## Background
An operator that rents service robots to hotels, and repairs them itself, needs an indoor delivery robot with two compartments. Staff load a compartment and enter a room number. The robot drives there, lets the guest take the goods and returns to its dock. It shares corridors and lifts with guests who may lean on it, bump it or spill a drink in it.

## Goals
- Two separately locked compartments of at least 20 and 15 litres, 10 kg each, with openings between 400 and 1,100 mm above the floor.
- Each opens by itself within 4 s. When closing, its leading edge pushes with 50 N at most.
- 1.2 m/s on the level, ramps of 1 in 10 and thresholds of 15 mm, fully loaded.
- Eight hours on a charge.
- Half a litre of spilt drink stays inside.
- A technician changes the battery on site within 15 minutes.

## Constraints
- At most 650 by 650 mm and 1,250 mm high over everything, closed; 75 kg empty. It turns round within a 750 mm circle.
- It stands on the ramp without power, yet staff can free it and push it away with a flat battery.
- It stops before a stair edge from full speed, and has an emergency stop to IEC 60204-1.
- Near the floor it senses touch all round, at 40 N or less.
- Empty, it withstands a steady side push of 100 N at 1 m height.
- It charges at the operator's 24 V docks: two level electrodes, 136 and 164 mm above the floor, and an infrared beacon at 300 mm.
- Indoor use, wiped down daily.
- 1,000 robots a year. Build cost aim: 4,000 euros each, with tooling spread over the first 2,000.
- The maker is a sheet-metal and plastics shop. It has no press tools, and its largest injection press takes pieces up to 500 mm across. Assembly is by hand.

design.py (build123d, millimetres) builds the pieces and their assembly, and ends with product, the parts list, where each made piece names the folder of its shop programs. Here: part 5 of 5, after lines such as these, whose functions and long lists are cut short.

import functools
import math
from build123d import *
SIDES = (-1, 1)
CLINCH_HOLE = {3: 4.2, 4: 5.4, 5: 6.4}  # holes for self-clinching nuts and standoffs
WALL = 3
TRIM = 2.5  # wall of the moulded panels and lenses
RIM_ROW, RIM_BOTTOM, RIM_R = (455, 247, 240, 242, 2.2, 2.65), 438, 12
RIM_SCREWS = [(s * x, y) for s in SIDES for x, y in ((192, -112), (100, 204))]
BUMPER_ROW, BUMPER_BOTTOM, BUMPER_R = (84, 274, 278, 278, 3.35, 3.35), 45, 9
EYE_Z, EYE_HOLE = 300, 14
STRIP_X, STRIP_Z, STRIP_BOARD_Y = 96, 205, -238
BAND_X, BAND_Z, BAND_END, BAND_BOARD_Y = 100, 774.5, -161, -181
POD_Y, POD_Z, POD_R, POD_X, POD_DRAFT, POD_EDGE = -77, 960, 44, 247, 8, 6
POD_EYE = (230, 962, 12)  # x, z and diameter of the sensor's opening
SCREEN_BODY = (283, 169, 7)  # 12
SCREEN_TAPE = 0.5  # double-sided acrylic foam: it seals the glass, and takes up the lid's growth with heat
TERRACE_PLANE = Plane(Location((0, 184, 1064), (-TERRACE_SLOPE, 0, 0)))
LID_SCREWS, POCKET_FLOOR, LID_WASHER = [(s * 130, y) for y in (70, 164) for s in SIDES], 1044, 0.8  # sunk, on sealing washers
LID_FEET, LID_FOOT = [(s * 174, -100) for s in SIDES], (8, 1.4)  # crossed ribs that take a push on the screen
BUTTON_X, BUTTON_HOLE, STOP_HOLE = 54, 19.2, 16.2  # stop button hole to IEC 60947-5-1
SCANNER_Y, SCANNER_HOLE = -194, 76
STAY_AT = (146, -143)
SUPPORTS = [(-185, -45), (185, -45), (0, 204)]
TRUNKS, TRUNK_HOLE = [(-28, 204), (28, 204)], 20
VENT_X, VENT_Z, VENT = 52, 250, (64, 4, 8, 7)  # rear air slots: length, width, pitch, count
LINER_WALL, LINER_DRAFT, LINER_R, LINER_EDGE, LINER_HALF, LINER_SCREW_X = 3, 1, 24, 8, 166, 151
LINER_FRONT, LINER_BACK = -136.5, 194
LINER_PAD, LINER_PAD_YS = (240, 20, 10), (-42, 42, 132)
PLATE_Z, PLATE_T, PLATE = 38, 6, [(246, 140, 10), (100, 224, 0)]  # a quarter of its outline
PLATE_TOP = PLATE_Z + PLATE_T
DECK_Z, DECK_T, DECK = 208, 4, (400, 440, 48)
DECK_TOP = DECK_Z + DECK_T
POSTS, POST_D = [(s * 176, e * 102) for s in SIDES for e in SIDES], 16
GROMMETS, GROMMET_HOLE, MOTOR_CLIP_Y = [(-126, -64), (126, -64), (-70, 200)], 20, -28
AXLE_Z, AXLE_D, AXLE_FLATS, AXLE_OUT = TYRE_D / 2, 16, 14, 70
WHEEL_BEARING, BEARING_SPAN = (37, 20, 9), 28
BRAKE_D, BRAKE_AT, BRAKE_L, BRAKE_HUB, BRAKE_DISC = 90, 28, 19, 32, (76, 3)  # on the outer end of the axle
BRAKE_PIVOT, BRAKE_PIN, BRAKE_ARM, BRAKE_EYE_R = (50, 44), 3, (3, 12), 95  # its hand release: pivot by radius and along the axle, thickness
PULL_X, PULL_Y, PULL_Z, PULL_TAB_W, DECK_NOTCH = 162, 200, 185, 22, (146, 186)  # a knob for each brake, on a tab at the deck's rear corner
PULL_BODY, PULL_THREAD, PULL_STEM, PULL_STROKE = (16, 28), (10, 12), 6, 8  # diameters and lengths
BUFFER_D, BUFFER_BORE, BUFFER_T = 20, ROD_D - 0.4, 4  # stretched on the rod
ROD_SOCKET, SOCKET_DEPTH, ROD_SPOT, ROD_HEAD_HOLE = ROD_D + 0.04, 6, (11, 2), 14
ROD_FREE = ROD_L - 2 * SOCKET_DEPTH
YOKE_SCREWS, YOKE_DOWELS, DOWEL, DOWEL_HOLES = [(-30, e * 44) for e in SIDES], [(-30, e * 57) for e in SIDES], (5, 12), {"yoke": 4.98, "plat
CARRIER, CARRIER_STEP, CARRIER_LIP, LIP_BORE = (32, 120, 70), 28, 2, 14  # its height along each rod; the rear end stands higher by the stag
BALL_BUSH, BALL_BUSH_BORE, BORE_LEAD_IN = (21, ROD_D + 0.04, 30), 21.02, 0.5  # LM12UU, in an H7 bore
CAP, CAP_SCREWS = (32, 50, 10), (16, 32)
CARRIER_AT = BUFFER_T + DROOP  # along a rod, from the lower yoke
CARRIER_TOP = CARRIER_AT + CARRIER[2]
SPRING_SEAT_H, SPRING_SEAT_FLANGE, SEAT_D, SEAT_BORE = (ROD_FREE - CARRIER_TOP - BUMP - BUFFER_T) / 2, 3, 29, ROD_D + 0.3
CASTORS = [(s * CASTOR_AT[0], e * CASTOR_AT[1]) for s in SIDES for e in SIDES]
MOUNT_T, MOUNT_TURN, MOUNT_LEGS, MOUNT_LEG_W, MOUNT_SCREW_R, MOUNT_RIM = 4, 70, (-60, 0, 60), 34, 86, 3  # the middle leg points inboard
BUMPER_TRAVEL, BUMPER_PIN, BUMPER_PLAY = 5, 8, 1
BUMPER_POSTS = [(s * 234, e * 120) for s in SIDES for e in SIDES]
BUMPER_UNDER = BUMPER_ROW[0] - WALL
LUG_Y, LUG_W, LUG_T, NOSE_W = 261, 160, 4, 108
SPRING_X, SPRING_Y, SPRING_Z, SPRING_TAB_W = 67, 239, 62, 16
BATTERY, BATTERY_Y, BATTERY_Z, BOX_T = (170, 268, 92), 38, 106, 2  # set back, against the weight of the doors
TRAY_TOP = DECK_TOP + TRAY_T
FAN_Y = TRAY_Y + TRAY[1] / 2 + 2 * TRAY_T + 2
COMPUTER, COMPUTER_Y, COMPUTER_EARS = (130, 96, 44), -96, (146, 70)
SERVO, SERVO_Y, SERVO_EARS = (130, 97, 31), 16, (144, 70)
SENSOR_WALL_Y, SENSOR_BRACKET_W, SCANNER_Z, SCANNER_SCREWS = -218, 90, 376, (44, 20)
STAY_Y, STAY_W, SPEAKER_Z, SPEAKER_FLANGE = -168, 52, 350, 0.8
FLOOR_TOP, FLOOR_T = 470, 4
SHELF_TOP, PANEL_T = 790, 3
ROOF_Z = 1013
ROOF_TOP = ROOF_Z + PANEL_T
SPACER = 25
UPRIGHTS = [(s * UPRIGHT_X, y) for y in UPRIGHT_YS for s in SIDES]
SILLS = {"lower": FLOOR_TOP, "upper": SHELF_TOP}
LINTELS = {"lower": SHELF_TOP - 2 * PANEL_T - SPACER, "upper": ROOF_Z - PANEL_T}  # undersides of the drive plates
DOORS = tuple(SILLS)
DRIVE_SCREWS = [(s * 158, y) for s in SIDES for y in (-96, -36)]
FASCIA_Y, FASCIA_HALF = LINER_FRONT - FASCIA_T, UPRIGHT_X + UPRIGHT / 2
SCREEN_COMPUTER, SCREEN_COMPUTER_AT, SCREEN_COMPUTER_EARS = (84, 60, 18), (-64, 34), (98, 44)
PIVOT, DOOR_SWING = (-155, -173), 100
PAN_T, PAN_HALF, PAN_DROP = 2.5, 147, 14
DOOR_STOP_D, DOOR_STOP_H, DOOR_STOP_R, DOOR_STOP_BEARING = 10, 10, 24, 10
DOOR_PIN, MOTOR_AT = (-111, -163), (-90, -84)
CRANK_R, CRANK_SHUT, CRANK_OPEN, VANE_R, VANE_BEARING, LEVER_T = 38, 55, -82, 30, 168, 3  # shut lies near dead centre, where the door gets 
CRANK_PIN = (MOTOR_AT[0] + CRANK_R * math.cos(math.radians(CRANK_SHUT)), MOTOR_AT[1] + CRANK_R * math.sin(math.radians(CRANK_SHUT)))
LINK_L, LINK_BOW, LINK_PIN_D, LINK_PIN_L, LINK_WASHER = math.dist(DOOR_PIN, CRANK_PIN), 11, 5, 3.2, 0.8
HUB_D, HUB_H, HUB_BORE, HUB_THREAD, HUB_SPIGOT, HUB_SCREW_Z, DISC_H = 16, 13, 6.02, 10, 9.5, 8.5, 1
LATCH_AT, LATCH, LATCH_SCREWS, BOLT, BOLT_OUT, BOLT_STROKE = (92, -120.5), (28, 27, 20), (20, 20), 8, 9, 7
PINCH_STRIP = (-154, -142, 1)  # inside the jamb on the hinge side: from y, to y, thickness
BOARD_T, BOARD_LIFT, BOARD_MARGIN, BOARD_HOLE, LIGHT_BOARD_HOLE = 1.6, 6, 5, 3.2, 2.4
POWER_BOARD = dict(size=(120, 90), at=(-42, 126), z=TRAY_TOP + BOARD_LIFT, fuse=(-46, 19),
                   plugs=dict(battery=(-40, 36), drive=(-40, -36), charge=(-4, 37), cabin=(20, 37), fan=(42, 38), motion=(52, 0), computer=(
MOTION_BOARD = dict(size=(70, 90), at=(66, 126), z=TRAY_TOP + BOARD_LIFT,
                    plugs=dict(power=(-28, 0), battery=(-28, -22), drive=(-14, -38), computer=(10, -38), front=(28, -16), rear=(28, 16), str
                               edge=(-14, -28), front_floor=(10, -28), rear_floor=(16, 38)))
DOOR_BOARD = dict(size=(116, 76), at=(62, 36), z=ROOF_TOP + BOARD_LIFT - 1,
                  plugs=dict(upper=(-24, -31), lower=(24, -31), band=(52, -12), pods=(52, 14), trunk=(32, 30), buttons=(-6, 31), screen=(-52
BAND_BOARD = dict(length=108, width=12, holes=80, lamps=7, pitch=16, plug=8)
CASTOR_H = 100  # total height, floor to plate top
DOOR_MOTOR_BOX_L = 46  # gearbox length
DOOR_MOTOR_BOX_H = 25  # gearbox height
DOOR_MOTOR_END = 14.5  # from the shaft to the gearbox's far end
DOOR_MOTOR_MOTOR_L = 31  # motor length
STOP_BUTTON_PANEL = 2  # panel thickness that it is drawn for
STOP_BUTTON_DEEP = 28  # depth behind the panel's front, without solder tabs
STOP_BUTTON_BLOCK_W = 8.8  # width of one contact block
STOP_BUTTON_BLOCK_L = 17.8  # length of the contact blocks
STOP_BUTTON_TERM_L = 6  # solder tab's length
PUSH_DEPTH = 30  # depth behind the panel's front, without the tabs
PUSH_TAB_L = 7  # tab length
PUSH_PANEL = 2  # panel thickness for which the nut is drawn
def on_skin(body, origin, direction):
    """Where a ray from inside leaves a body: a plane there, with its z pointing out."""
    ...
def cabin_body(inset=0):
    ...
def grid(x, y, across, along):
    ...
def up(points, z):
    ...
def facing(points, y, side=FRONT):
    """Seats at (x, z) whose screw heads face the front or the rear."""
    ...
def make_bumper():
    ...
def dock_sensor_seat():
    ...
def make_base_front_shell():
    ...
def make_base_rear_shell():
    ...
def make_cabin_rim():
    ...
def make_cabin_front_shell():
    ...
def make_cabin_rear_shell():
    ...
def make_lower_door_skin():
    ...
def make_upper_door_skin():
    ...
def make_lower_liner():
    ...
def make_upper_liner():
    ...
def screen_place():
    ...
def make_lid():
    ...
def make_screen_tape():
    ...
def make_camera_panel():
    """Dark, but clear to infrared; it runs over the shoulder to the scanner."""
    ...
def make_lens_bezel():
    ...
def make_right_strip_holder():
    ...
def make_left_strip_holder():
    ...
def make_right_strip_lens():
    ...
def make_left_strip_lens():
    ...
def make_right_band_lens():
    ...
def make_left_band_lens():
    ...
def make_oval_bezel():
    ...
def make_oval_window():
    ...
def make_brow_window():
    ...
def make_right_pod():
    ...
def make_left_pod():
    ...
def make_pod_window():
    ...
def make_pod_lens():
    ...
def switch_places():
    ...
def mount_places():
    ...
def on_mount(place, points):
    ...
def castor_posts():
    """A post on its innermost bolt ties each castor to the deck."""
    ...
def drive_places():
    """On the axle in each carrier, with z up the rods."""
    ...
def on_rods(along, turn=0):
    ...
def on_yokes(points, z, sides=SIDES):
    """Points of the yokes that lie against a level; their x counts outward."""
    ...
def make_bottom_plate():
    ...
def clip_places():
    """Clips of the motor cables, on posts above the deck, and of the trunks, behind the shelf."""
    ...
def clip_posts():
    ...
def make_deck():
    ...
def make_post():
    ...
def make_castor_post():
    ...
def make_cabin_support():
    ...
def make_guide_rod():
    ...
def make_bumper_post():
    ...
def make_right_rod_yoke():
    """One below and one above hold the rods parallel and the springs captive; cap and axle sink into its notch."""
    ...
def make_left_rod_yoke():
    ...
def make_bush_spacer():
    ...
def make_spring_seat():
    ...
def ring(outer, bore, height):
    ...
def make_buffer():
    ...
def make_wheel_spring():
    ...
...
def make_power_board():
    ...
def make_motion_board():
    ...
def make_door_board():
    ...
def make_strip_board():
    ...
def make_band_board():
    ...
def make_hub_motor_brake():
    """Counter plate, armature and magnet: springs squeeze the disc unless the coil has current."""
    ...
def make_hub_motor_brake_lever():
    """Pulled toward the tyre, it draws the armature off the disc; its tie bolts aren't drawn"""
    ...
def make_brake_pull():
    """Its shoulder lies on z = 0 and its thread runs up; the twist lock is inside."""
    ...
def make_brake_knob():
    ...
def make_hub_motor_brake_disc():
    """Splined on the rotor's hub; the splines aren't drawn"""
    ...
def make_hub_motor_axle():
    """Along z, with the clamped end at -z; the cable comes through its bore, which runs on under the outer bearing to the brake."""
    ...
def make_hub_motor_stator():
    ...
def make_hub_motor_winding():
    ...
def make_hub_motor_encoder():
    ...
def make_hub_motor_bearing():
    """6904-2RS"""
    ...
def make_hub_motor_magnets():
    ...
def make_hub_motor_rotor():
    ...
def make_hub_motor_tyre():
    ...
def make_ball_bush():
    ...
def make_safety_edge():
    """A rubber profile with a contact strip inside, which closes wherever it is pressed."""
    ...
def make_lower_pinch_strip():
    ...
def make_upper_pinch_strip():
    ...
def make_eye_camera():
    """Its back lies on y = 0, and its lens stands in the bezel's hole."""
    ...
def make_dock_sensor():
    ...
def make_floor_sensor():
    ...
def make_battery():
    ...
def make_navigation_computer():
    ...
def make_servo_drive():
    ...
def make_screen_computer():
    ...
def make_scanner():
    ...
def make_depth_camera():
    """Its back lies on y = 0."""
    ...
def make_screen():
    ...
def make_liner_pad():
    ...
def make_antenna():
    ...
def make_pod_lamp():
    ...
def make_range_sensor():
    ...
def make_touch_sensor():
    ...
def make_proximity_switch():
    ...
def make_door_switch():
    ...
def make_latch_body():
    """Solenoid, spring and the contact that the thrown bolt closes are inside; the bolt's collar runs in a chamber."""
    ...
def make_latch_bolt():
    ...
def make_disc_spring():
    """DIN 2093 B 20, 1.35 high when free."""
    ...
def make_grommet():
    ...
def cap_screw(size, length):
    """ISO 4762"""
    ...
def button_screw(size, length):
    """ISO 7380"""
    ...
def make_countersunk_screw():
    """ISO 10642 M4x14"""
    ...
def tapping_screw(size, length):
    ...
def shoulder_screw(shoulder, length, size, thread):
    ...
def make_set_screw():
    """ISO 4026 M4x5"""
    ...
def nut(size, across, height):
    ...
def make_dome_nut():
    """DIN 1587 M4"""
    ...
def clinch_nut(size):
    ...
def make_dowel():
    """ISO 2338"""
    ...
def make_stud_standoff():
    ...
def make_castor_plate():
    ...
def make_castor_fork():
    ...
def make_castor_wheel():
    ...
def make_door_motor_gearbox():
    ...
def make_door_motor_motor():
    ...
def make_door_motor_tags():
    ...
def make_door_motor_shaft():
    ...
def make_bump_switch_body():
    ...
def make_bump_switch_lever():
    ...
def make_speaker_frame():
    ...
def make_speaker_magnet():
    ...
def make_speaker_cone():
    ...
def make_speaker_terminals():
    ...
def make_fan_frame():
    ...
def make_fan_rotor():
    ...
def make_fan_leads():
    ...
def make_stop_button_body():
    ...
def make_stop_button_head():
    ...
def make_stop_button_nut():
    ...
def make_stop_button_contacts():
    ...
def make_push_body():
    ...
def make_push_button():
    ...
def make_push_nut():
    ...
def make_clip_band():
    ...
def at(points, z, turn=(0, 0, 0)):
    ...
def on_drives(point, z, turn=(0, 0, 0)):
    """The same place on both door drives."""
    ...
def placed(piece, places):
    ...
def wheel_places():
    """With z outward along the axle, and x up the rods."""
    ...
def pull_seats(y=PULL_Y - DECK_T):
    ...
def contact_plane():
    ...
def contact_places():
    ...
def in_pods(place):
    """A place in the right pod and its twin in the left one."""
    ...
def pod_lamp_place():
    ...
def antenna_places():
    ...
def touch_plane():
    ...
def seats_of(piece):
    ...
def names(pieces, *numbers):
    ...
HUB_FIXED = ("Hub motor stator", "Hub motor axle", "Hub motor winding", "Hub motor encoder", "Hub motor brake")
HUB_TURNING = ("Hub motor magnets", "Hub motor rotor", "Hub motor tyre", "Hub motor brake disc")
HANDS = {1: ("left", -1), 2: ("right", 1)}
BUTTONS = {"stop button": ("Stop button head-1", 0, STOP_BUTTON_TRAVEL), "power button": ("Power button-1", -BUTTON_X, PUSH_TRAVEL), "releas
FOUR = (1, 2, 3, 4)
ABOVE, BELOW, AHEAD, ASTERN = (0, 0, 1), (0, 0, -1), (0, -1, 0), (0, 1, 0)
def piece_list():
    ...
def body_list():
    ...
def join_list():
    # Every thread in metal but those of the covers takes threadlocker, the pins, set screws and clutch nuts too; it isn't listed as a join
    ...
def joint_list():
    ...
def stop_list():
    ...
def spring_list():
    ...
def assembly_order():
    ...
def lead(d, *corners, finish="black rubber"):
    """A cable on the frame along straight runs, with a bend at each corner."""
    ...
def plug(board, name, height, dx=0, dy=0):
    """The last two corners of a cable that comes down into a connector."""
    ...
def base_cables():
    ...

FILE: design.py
def cabin_cables():
    (x, y), (length, width, height) = SCREEN_COMPUTER_AT, SCREEN_COMPUTER
    left, right, top = x - length / 2 + 6, x + length / 2 - 6, ROOF_TOP + height
    screen, camera = (screen_place() * Pos(left, 68, -SCREEN_BODY[2])).position, (Pos(0, 0, ROOF_Z) * upper_camera_place()).position
    stop = TERRACE_PLANE.from_local_coords((STOP_BUTTON_BLOCK_W / 2, 2 - STOP_BUTTON_BLOCK_L / 2, -STOP_BUTTON_DEEP - STOP_BUTTON_TERM_L + 2))
    cables = [
        lead(4, (right, 36, top), (right, 36, 1052), *plug(DOOR_BOARD, "screen", 1052)),
        lead(4, screen, (left, screen.Y, 1068), (left, 26, 1048), (left, 26, top)),
        lead(3.5, camera, (0, -60, camera.Z), (-40, -30, 1024), (-40, y - width / 2, 1024)),
        lead(3, stop, (0, 150, stop.Z), (0, 111, 1046), *plug(DOOR_BOARD, "buttons", 1046), finish="yellow plastic"),
    ]
    for s, antenna, lamp in zip(SIDES, antenna_places(), in_pods(pod_lamp_place())):
        tabs, feed, glow, hole = TERRACE_PLANE.from_local_coords((s * BUTTON_X, -1, 2 - PUSH_DEPTH - PUSH_TAB_L)), (antenna * Pos(0, 0, 1)).position, (lamp * Pos(14 * s, 0, 1.6)).position, POD_Y + 18
        cables += [
            lead(2.5, tabs, (tabs.X, 150, tabs.Z), (tabs.X, 111, 1050), *plug(DOOR_BOARD, "buttons", 1050, 7.5 * s)),
            lead(1.5, feed, (feed.X, feed.Y, 1068), (x + s * 36, 56, 1068), (x + s * 36, 56, top)),
            lead(2, (s * 234, POD_Y - 21, POD_EYE[1]), (s * 234, hole + 2, POD_EYE[1]), (s * 199, hole + 2, POD_EYE[1]), (s * 199, hole + 2, 1049), *plug(DOOR_BOARD, "pods", 1064, 0, 2 - 4 * s)),
            lead(2, glow, (s * 218, glow.Y, 1003), (s * 218, glow.Y, POD_EYE[1]), (s * 199, glow.Y, POD_EYE[1]), (s * 199, glow.Y, 1046), *plug(DOOR_BOARD, "pods", 1061, 0, -2 - 4 * s)),
        ]
    for k, start in enumerate([(BAND_X + BAND_BOARD["plug"], BAND_BOARD_Y + BOARD_T), (0, touch_plane().offset(8).origin.Y), (BAND_BOARD["plug"] - BAND_X, BAND_BOARD_Y + BOARD_T)]):
        cables.append(lead(2.5, (*start, BAND_Z), (start[0], 4 * k - 116, BAND_Z), *[(70, 4 * k - 116, BAND_Z)] * (k > 0), (130, 4 * k - 82, BAND_Z), (192, 4 * k - 82, BAND_Z),
                           (192, 4 * k - 82, 1042), *plug(DOOR_BOARD, "band", 1042, 0, 5 * k - 5)))
    for door, lintel in LINTELS.items():
        tags, shaft = MOTOR_AT[0] + DOOR_MOTOR_BOX_L - DOOR_MOTOR_END + DOOR_MOTOR_MOTOR_L + 8, lintel + PANEL_T + DOOR_MOTOR_BOX_H / 2
        shut, wide = (on_mount(place, [(13, 0)])[0] for place in door_switch_places())
        latch = (LATCH_AT[0] + 9, LATCH_AT[1] + LATCH[1] / 2)
        cables.append(lead(2, *[(x, y, lintel - 5) for x, y in (shut, (shut[0], -80), (latch[0], -80), latch)], finish="black plastic"))  # in series with the bolt's contact
        starts = [[(x, y, lintel - 5), (x, -16, lintel - 5)] for x, y in (wide, (LATCH_AT[0], latch[1]))]
        starts[1:1] = [[(tags, MOTOR_AT[1] - 8 * s, shaft), (tags + 14 + 2 * s, MOTOR_AT[1] - 8 * s, shaft)] for s in SIDES]
        for k, start in enumerate(starts, 1):
            x, y, z = start[-1]
            rise = [(x, y, 1038 + k)] if door == "upper" else [(x, 50 - 4 * k, z), (192, 50 - 4 * k, z), (192, 50 - 4 * k, 1051)]
            cables.append(lead(2, *start, *rise, *plug(DOOR_BOARD, door, rise[-1][2], 4 * k - 8), finish="red plastic" if k == 2 else "black plastic"))
    for k, lintel in enumerate(LINTELS.values()):
        strip, y = on_skin(cabin_body(WALL + PINCH_STRIP[2]), (0, PINCH_STRIP[1] - 2, lintel - 40), (-1, 0, 0)).origin, 4 * k - 114
        cables.append(lead(2, strip, (-187, LINER_FRONT, strip.Z), (-191, y, strip.Z), (-191, y, 1030), (-191, 4 * k - 44, 1040), (-20, 4 * k - 44, 1046), *plug(DOOR_BOARD, "pinch", 1046, 0, 4 * k - 2)))
    return cables


if __name__ == "__main__":
    wheels = wheel_places()
    left_yokes, right_yokes = [at(on_yokes([(0, 0)], PLATE_TOP, [s]), PLATE_TOP) + at(on_yokes([(0, 0)], DECK_Z, [s]), DECK_Z, (180, 0, 0)) for s in SIDES]
    speaker_places = facing([(s * STAY_AT[0], SPEAKER_Z) for s in SIDES], STAY_Y)
    fan_place = Location((VENT_X, FAN_Y, VENT_Z), (-90, 0, 0))
    motor_places = on_drives(MOTOR_AT, PANEL_T, (0, 180, 0))
    stop_place, power_place, release_place = [TERRACE_PLANE.location * Pos(x, 0) for _, x, _ in BUTTONS.values()]
    link_bearing = math.degrees(math.atan2(CRANK_PIN[1] - DOOR_PIN[1], CRANK_PIN[0] - DOOR_PIN[0]))
    assembly = Compound(children=[
        Location((0, 0, PLATE_Z)) * make_bottom_plate(),  # Bottom plate-1
        Location((0, 0, DECK_Z)) * make_deck(),  # Deck-1
        *placed(make_post(), at(POSTS, PLATE_TOP)),  # Post
        *placed(make_castor_mount(), mount_places()),  # Castor mount
        *placed(make_castor_post(), at(castor_posts(), CASTOR_H + MOUNT_T)),  # Castor post
        *placed(make_castor_plate(), mount_places()),  # Castor plate
        *placed(make_castor_fork(), at(CASTORS, CASTOR_H, (0, 0, -90))),  # Castor fork
        *placed(make_castor_wheel(), at(CASTORS, CASTOR_H, (0, 0, -90))),  # Castor wheel
        *placed(make_left_rod_yoke(), left_yokes),  # Left rod yoke
        *placed(make_right_rod_yoke(), right_yokes),  # Right rod yoke
        *placed(make_dowel(), at(on_yokes(YOKE_DOWELS, PLATE_TOP), PLATE_Z + 1)),  # Dowel
        *placed(make_guide_rod(), on_rods(-SOCKET_DEPTH)),  # Guide rod
        *placed(make_carrier(), drive_places()),  # Carrier
        *placed(make_ball_bush(), on_rods(CARRIER_AT + CARRIER_LIP) + on_rods(CARRIER_TOP - BALL_BUSH[2])),  # Ball bush
        *placed(make_bush_spacer(), on_rods(CARRIER_AT + CARRIER_LIP + BALL_BUSH[2])),  # Bush spacer
        *placed(make_axle_cap(), [drive * Pos(0, 0, -AXLE_FLATS / 2 - CAP[2]) for drive in drive_places()]),  # Axle cap
        *placed(make_spring_seat(), on_rods(CARRIER_TOP) + on_rods(ROD_FREE, 180)),  # Spring seat
        *placed(make_buffer(), on_rods(ROD_FREE - SPRING_SEAT_H - BUFFER_T) + on_rods(0)),  # Buffer
        *placed(make_wheel_spring(), on_rods(CARRIER_TOP + SPRING_SEAT_FLANGE)),  # Wheel spring
        *placed(make_hub_motor_axle(), wheels),  # Hub motor axle
        *placed(make_hub_motor_stator(), wheels),  # Hub motor stator
        *placed(make_hub_motor_winding(), wheels),  # Hub motor winding
        *placed(make_hub_motor_encoder(), [place * Pos(0, 0, 6) for place in wheels]),  # Hub motor encoder
        *placed(make_hub_motor_bearing(), [place * Rot(turn, 0, 0) * Pos(0, 0, BEARING_SPAN / 2) for place in wheels for turn in (0, 180)]),  # Hub motor bearing
        *placed(make_hub_motor_magnets(), wheels),  # Hub motor magnets
        *placed(make_hub_motor_rotor(), wheels),  # Hub motor rotor
        *placed(make_hub_motor_tyre(), wheels),  # Hub motor tyre
        *placed(make_hub_motor_brake(), wheels),  # Hub motor brake
        *placed(make_hub_motor_brake_disc(), [place * Pos(0, 0, BRAKE_AT + BRAKE_DISC[1] + 0.1) for place in wheels]),  # Hub motor brake disc
        *placed(make_hub_motor_brake_lever(), wheels),  # Hub motor brake lever
        *placed(make_brake_pull(), pull_seats()),  # Brake pull
        *placed(make_brake_knob(), pull_seats()),  # Brake knob
        *placed(nut(PULL_THREAD[0], 16, 5), pull_seats(PULL_Y)),  # Brake pull nut
        Location() * make_bumper(),  # Bumper-1
        Location() * make_safety_edge(),  # Safety edge-1
        *placed(make_bumper_post(), at(BUMPER_POSTS, PLATE_TOP)),  # Bumper post
        *placed(ring(12, 4.3, 1), at(BUMPER_POSTS, BUMPER_ROW[0] + BUMPER_PLAY)),  # Bumper washer
        *placed(make_bumper_lug(), [Rot(0, 0, turn) * Pos(0, LUG_Y, BUMPER_UNDER - LUG_T) for turn in (180, 0)]),  # Bumper lug
        *placed(make_bumper_spring(), [Location((x, end * SPRING_Y, SPRING_Z), (-90 * end, 0, 0)) for x, end in grid(0, 0, 2 * SPRING_X, 2)]),  # Bumper spring
        *placed(make_bump_switch_body(), switch_places()),  # Bumper switch
        *placed(make_bump_switch_lever(), switch_places()),  # Bumper switch lever
        *placed(make_floor_sensor_mast(), floor_mast_places()),  # Floor sensor mast
        *placed(make_floor_sensor(), floor_sensor_seats()),  # Floor sensor
        Location((0, BATTERY_Y, BATTERY_Z - BOX_T)) * make_battery_box(),  # Battery box-1
        Location((0, BATTERY_Y, BATTERY_Z)) * make_battery(),  # Battery-1
        *placed(make_grommet(), at(GROMMETS, DECK_TOP) + at(TRUNKS, FLOOR_TOP)),  # Grommet
        *placed(make_clip_band(), clip_places()),  # Cable clip
        Location((0, 0, DECK_TOP)) * make_tray(),  # Tray-1
        Location((0, COMPUTER_Y, TRAY_TOP)) * make_navigation_computer(),  # Navigation computer-1
        Location((0, SERVO_Y, TRAY_TOP)) * make_servo_drive(),  # Servo drive-1
        Location((*POWER_BOARD["at"], POWER_BOARD["z"])) * make_power_board(),  # Power board-1
        Location((*MOTION_BOARD["at"], MOTION_BOARD["z"])) * make_motion_board(),  # Motion board-1
        fan_place * make_fan_frame(),  # Fan frame-1
        fan_place * make_fan_rotor(),  # Fan rotor-1
        fan_place * make_fan_leads(),  # Fan leads-1
        Location((0, SENSOR_WALL_Y, DECK_TOP)) * make_sensor_bracket(),  # Sensor bracket-1
        Location((0, SCANNER_Y, SCANNER_Z)) * make_scanner(),  # Scanner-1
        Location() * make_tilt_plate(),  # Tilt plate-1
        *placed(make_depth_camera(), [lower_camera_place(), Pos(0, 0, ROOF_Z) * upper_camera_place()]),  # Depth camera
        Location((0, SENSOR_WALL_Y, EYE_Z)) * make_eye_camera(),  # Eye camera-1
        *placed(make_shell_stay(), at([(s * STAY_AT[0], STAY_Y) for s in SIDES], DECK_TOP)),  # Shell stay
        *placed(make_speaker_frame(), speaker_places),  # Speaker frame
        *placed(make_speaker_magnet(), speaker_places),  # Speaker magnet
        *placed(make_speaker_cone(), speaker_places),  # Speaker cone
        *placed(make_speaker_terminals(), speaker_places),  # Speaker terminals
        Location() * make_base_front_shell(),  # Base front shell-1
        Location() * make_base_rear_shell(),  # Base rear shell-1
        Location() * make_camera_panel(),  # Camera panel-1
        Location() * make_lens_bezel(),  # Lens bezel-1
        Location() * make_left_strip_holder(),  # Left strip holder-1
        Location() * make_right_strip_holder(),  # Right strip holder-1
        Location() * make_left_strip_lens(),  # Left strip lens-1
        Location() * make_right_strip_lens(),  # Right strip lens-1
        *placed(make_strip_board(), [Location((s * STRIP_X, STRIP_BOARD_Y + BOARD_T, STRIP_Z), (90, 0, 90)) for s in SIDES]),  # Strip board
        contact_plane().location * make_contact_plate(),  # Contact plate-1
        *placed(make_charging_contact(), contact_places()),  # Charging contact
        dock_sensor_seat().location * make_dock_sensor(),  # Dock sensor-1
        *placed(make_cabin_support(), at(SUPPORTS, DECK_TOP)),  # Cabin support
        Location((0, 0, FLOOR_TOP - FLOOR_T)) * make_cabin_floor(),  # Cabin floor-1

        Location() * make_cabin_rim(),  # Cabin rim-1
        *placed(make_stud_standoff(), at(RIM_SCREWS, RIM_BOTTOM + WALL) + up(clip_posts(), DECK_TOP + SPACER)),  # Stud standoff
        *placed(make_front_upright(), at(UPRIGHTS[:2], FLOOR_TOP)),  # Front upright
        *placed(make_rear_upright(), at(UPRIGHTS[2:], FLOOR_TOP)),  # Rear upright
        Location((0, 0, SHELF_TOP - PANEL_T)) * make_shelf(),  # Shelf-1
        Location((0, 0, ROOF_Z)) * make_roof(),  # Roof-1
        *placed(nut(4, 7, SPACER), at(DRIVE_SCREWS, LINTELS["lower"] + PANEL_T) + at(LID_SCREWS + LID_FEET, ROOF_TOP)),  # Spacer
        *placed(make_liner_pad(), [Pos(0, y, sill) for sill in SILLS.values() for y in LINER_PAD_YS]),  # Liner pad
        Location((0, 0, FLOOR_TOP + LINER_PAD[2])) * make_lower_liner(),  # Lower liner-1
        Location((0, 0, SHELF_TOP + LINER_PAD[2])) * make_upper_liner(),  # Upper liner-1
        Location((0, LINER_FRONT, FLOOR_TOP), (90, 0, 0)) * make_lower_fascia(),  # Lower fascia-1
        Location((0, LINER_FRONT, SHELF_TOP), (90, 0, 0)) * make_upper_fascia(),  # Upper fascia-1
        Location((0, FASCIA_Y, FLOOR_TOP), (90, 0, 0)) * make_lower_gasket(),  # Lower gasket-1
        Location((0, FASCIA_Y, SHELF_TOP), (90, 0, 0)) * make_upper_gasket(),  # Upper gasket-1
        Location() * make_lower_door_skin(),  # Lower door skin-1
        Location() * make_upper_door_skin(),  # Upper door skin-1
        Location() * make_lower_door_pan(),  # Lower door pan-1
        Location() * make_upper_door_pan(),  # Upper door pan-1
        *placed(make_hinge_bush(), seats_of("Hinge bush")),  # Hinge bush
        *placed(make_hinge_block(), seats_of("Hinge block")),  # Hinge block
        Location((*PIVOT, ROOF_Z)) * make_hinge_pin(),  # Hinge pin-1
        Location((*PIVOT, ROOF_Z)) * make_pin_keeper(),  # Pin keeper-1
        *placed(ring(DOOR_STOP_D, 6, DOOR_STOP_H), seats_of("Door stop")),  # Door stop
        *placed(make_striker(), on_drives((0, 0), -PAN_DROP)),  # Striker
        *placed(make_drive_plate(), on_drives((0, 0), 0)),  # Drive plate
        *placed(make_door_motor_gearbox(), motor_places),  # Door gearbox
        *placed(make_door_motor_motor(), motor_places),  # Door motor
        *placed(make_door_motor_tags(), motor_places),  # Door motor tags
        *placed(make_door_motor_shaft(), motor_places),  # Door motor shaft
        *placed(make_clutch_hub(), on_drives(MOTOR_AT, -PAN_DROP)),  # Clutch hub
        *placed(make_set_screw(), on_drives((MOTOR_AT[0] - 7.5, MOTOR_AT[1]), HUB_SCREW_Z - PAN_DROP, (0, -90, 0))),  # Set screw
        *placed(make_crank(), on_drives(MOTOR_AT, -PAN_DROP - LEVER_T, (0, 0, CRANK_SHUT))),  # Crank
        *placed(make_disc_spring(), on_drives(MOTOR_AT, -PAN_DROP - LEVER_T, (180, 0, 0))),  # Disc spring
        *placed(nut(HUB_THREAD, 16, 5), on_drives(MOTOR_AT, -PAN_DROP - LEVER_T - DISC_H, (180, 0, 0))),  # Clutch nut
        *placed(make_link(), on_drives(DOOR_PIN, LINK_WASHER - PAN_DROP, (0, 0, link_bearing))),  # Link
        *placed(shoulder_screw(LINK_PIN_D, LINK_PIN_L, 4, 6), seats_of("Link pin")),  # Link pin
        *placed(ring(9, 4.3, LINK_WASHER), seats_of("Link washer")),  # Link washer
        *placed(make_door_switch(), [Pos(0, 0, z) * door_switch_places()[0] for z in LINTELS.values()]),  # Door switch
        *placed(make_proximity_switch(), [Pos(0, 0, z) * door_switch_places()[1] for z in LINTELS.values()]),  # Proximity switch
        *placed(make_latch_body(), on_drives(LATCH_AT, 0)),  # Latch body
        *placed(make_latch_bolt(), on_drives(LATCH_AT, 0)),  # Latch bolt
        Location((0, 0, ROOF_Z)) * make_camera_bracket(),  # Camera bracket-1
        Location((*DOOR_BOARD["at"], DOOR_BOARD["z"])) * make_door_board(),  # Door board-1
        Location((*SCREEN_COMPUTER_AT, ROOF_TOP)) * make_screen_computer(),  # Screen computer-1
        Location() * make_cabin_front_shell(),  # Cabin front shell-1
        Location() * make_cabin_rear_shell(),  # Cabin rear shell-1
        *placed(make_brow_stay(), brow_stay_places()),  # Brow stay
        Location() * make_lower_pinch_strip(),  # Lower pinch strip-1
        Location() * make_upper_pinch_strip(),  # Upper pinch strip-1
        Location() * make_left_band_lens(),  # Left band lens-1
        Location() * make_right_band_lens(),  # Right band lens-1
        *placed(make_band_board(), facing([(s * BAND_X, BAND_Z) for s in SIDES], BAND_BOARD_Y + BOARD_T)),  # Band board
        Location() * make_oval_bezel(),  # Oval bezel-1
        Location() * make_oval_window(),  # Oval window-1
        touch_plane().location * make_touch_sensor(),  # Touch sensor-1
        Location() * make_brow_window(),  # Brow window-1
        Location() * make_left_pod(),  # Left pod-1
        Location() * make_right_pod(),  # Right pod-1
        *placed(make_pod_window(), in_pods(Location())),  # Pod window
        *placed(make_pod_lens(), in_pods(Location())),  # Pod lens
        *placed(make_pod_lamp(), in_pods(pod_lamp_place())),  # Pod lamp
        *placed(make_range_sensor(), [Plane((s * (POD_X - TRIM), POD_Y - 28, POD_EYE[1]), (0, 1, 0), (-s, 0, 0)) for s in SIDES]),  # Range sensor
        Location() * make_lid(),  # Lid-1
        screen_place() * Pos(0, 0, -SCREEN_TAPE) * make_screen_tape(),  # Screen tape-1
        screen_place() * make_screen(),  # Screen-1
        *placed(make_antenna(), antenna_places()),  # Antenna
        stop_place * make_stop_button_body(),  # Stop button body-1
        stop_place * make_stop_button_head(),  # Stop button head-1
        stop_place * Pos(0, 0, STOP_BUTTON_PANEL - WALL) * make_stop_button_nut(),  # Stop button nut-1
        stop_place * make_stop_button_contacts(),  # Stop button contacts-1
        power_place * make_push_body(),  # Power button body-1
        power_place * make_push_button(),  # Power button-1
        power_place * Pos(0, 0, PUSH_PANEL - WALL) * make_push_nut(),  # Power button nut-1
        release_place * make_push_body(),  # Release button body-1
        release_place * make_push_button(),  # Release button-1
        release_place * Pos(0, 0, PUSH_PANEL - WALL) * make_push_nut(),  # Release button nut-1
        *placed(ring(CLINCH_HOLE[3], 3, 8), seats_of("Board standoff")),  # Board standoff
        *placed(nut(3, 5.5, 2.4), seats_of("Nut M3")),  # Nut M3
        *placed(nut(4, 7, 3.2), seats_of("Nut M4")),  # Nut M4
        *placed(nut(6, 10, 5.2), seats_of("Nut M6")),  # Nut M6
        *placed(make_dome_nut(), seats_of("Dome nut")),  # Dome nut
        *placed(ring(9, 4.3, LID_WASHER), seats_of("Sealing washer")),  # Sealing washer
        *placed(make_countersunk_screw(), seats_of("Countersunk screw")),  # Countersunk screw
        *placed(tapping_screw(2.2, 6.5), seats_of("Tapping screw 2.2")),  # Tapping screw 2.2
        *placed(tapping_screw(4.2, 13), seats_of("Tapping screw 4.2")),  # Tapping screw 4.2
        *placed(button_screw(4, 10), seats_of("Shoulder cover screw")),  # Shoulder cover screw
        *placed(cap_screw(3, 16), seats_of("Screw M3x16")),  # Screw M3x16
        *placed(cap_screw(4, 5), seats_of("Screw M4x5")),  # Screw M4x5
        *placed(cap_screw(5, 16), seats_of("Screw M5x16")),  # Screw M5x16
        *placed(cap_screw(5, 20), seats_of("Screw M5x20")),  # Screw M5x20
        *placed(cap_screw(5, 25), seats_of("Screw M5x25")),  # Screw M5x25
        *placed(cap_screw(6, 10), seats_of("Screw M6x10")),  # Screw M6x10
        *placed(cap_screw(6, 16), seats_of("Screw M6x16")),  # Screw M6x16
        *placed(cap_screw(8, 20), seats_of("Screw M8x20")),  # Screw M8x20
        *placed(button_screw(3, 6), seats_of("Button screw M3x6")),  # Button screw M3x6
        *placed(button_screw(3, 8), seats_of("Button screw M3x8")),  # Button screw M3x8
        *placed(button_screw(4, 8), seats_of("Button screw M4x8")),  # Button screw M4x8
        *placed(button_screw(4, 10), seats_of("Button screw M4x10")),  # Button screw M4x10
        *placed(button_screw(4, 12), seats_of("Button screw M4x12")),  # Button screw M4x12
        *placed(button_screw(4, 30), seats_of("Button screw M4x30")),  # Button screw M4x30
        *placed(clinch_nut(3), seats_of("Clinch nut M3")),  # Clinch nut M3
        *placed(clinch_nut(4), seats_of("Clinch nut M4")),  # Clinch nut M4
        *placed(clinch_nut(5), seats_of("Clinch nut M5")),  # Clinch nut M5
    ])

    product = {
        "name": "Hotel delivery robot",
        "yearly": 1000,
        "pieces": piece_list(),
        "bodies": body_list(),
        "joins": join_list(),
        "joints": joint_list(),
        "stops": stop_list(),
        "springs": spring_list(),
        "loops": [{"between": [f"{door} link", f"{door} door"], "at": (*DOOR_PIN, lintel - PAN_DROP + 2), "axis": ABOVE} for door, lintel in LINTELS.items()],
        "couples": [{"follows": f"{hand} brake lever", "drive": f"{hand} brake knob", "ratio": math.degrees(1 / (BRAKE_EYE_R - BRAKE_PIVOT[0])), "cable": True} for hand, _ in HANDS.values()],
        "followers": [{"joint": f"switch lever {k}", "between": [f"Bumper switch lever-{k}", f"Bumper lug-{(k + 1) // 2}"], "toward": -1} for k in FOUR],
        "rolls": {"along": AHEAD, "wheels": [[f"{hand} wheel", f"Hub motor tyre-{k}"] for k, (hand, _) in HANDS.items()] + [[f"castor wheel {k}", f"Castor wheel-{k}"] for k in FOUR]},
        "drives": [
            *[{"joint": f"{hand} wheel", "by": names((HUB_FIXED[0], HUB_TURNING[0]), k), "rated": 5, "peak": 15, "speed": 834, "brake": True} for k, (hand, _) in HANDS.items()],  # 1.2 m/s
            *[{"joint": f"{door} door", "by": names(("Door gearbox", "Door motor shaft"), k), "rated": 1, "peak": 1.4, "speed": 40} for k, door in enumerate(DOORS, 1)],  # the motor turns the crank, 137 degrees for the door's 100; these are its torques where the link gives least
            *[{"joint": f"{door} latch", "by": names(("Latch body", "Latch bolt"), k), "rated": 3, "peak": 5, "speed": 70} for k, door in enumerate(DOORS, 1)],
        ],
        "tools": [{"on": f"{door.title()} liner-1", "at": (0, 20, sill + LINER_PAD[2] + LINER_WALL), "payload_kg": 10} for door, sill in SILLS.items()],
        "carries": [{"on": [f"{door.title()} liner-1"], "newtons": 100} for door in DOORS],
        # Rails
        #   24 V drive: battery, 40 A fuse and 80 A drive relay on the power board, XT60 pair of 4 mm2 to the servo drive, which the motion board precharges through a switch and a 25 ohm PTC.
        #     A motor takes 8.5 A at 5 N m and 25.5 A at 15 N m, of the drive's 30 A; the rail carries 17 A at most at rated torque, and 38 A at peak torque and full speed
        #   24 V standby: 2 A fuse on the power board, power trunk, power button to the main relay's coil and the stop line, release button to the brakes; nothing draws when it is off
        #   24 V cabin: main relay and 5 A fuse on the power board, power trunk to the door board; 2 A
        #   24 V doors: from the cabin rail through the stop button's first contact, for both bridges and both latches; 1 A
        #   24 V base: main relay and 5 A fuse on the power board, for its converter, the brake relay, the fan and the motion board; 1.9 A, and 2.7 A while the brakes lift
        #   24 V charge: two contacts, 10 A fuse and blocking diode on the power board; 6 A
        #   12 V: converters on the power board (navigation computer, scanner, lower cameras; 2.5 A) and on the door board (screen and its computer, upper camera; 1.3 A)
        #   5 V: converters on the motion board and the door board, for their controllers and small sensors; 0.2 A each
        # Loads and inputs
        #   hub motors with encoders and Hall sensors: servo drive, one 7 mm cable each through the axle
        #   their brakes (0.5 A for 0.24 s to lift, then 0.15 A to hold): brake relay and peak-and-hold driver on the power board, two cores of that cable.
        #     They hold the loaded robot on 13 degrees, driven up or down; on 10 if it has backed down
        #   contacts of their hand releases: two more cores, to the servo drive, which stays off while a knob is pulled
        #   servo drive: CAN and the stop line from the motion board; the motion board has a serial lead to the navigation computer
        #   scanner, lower depth camera, eye camera, two speakers: navigation computer, one lead each; Ethernet trunk to the screen computer
        #   safety edge, four bumper switches, four floor sensors, dock sensor, two strip boards: motion board, one lead each; fan: power board
        #   battery's gauge (current, charge, temperature): CAN lead to the motion board, which also reads the voltages of dock contacts, drive rail, stop line and release button
        #   door motors: two bridges with current sensing on the door board, two wires each; latches, band boards, pod lamps: its low-side switches
        #   proximity switches, pinch strips, touch sensor, range sensors, door rail: inputs of the door board; a pinch strip or rising current reverses the door
        #   door switch and bolt contact, in series: door board; the robot leaves only when both doors read locked
        #   screen, upper camera, two antennas: screen computer
        # Stop, category 1 of IEC 60204-1
        #   The first contact cuts the door rail at once. The second, like the power button, opens the stop line: the servo drive brakes at 1.4 m/s2, for 0.9 s at most. After 1.0 s
        #   a comparator drops drive relay, precharge and brake relay together, and the springs close the brakes. The motion board lets them pull in again only after a start on
        #   the screen, only if the drive rail has fallen, and only if the precharge then raises it within 0.5 s.
        #   A floor sensor that loses the floor stops the robot within 0.63 m from full speed, with 0.1 s of delay.
        #   Only a battery that trips under way closes the brakes with no ramp: 3.1 m/s2 when empty, at which it nods 3 degrees on its springs.
        #   Without power the brakes are closed. The release button lifts them while it is held; with a dead battery, two knobs at the rear are pulled and twisted to lock them off.
        "cables": base_cables() + cabin_cables(),
        "order": assembly_order(),
        "show": [
            {"light": True, "seconds": 0.3},
            {"move": {"roll": 600}, "seconds": 1.5},
            {"move": {f"{door} latch": BOLT_STROKE for door in DOORS}, "seconds": 0.2},
            {"move": {f"{door} door": DOOR_SWING for door in DOORS}, "seconds": 2.5},
            {"move": {f"{door} door": 0 for door in DOORS}, "seconds": 2.5},
            {"move": {f"{door} latch": 0 for door in DOORS}, "seconds": 0.2},
            {"move": {"roll": 1000}, "seconds": 1},
        ],
        "spec": {"size": [566, 574, 1095], "grams": 62000, "volts": 24, "run_hours": 8},
    }
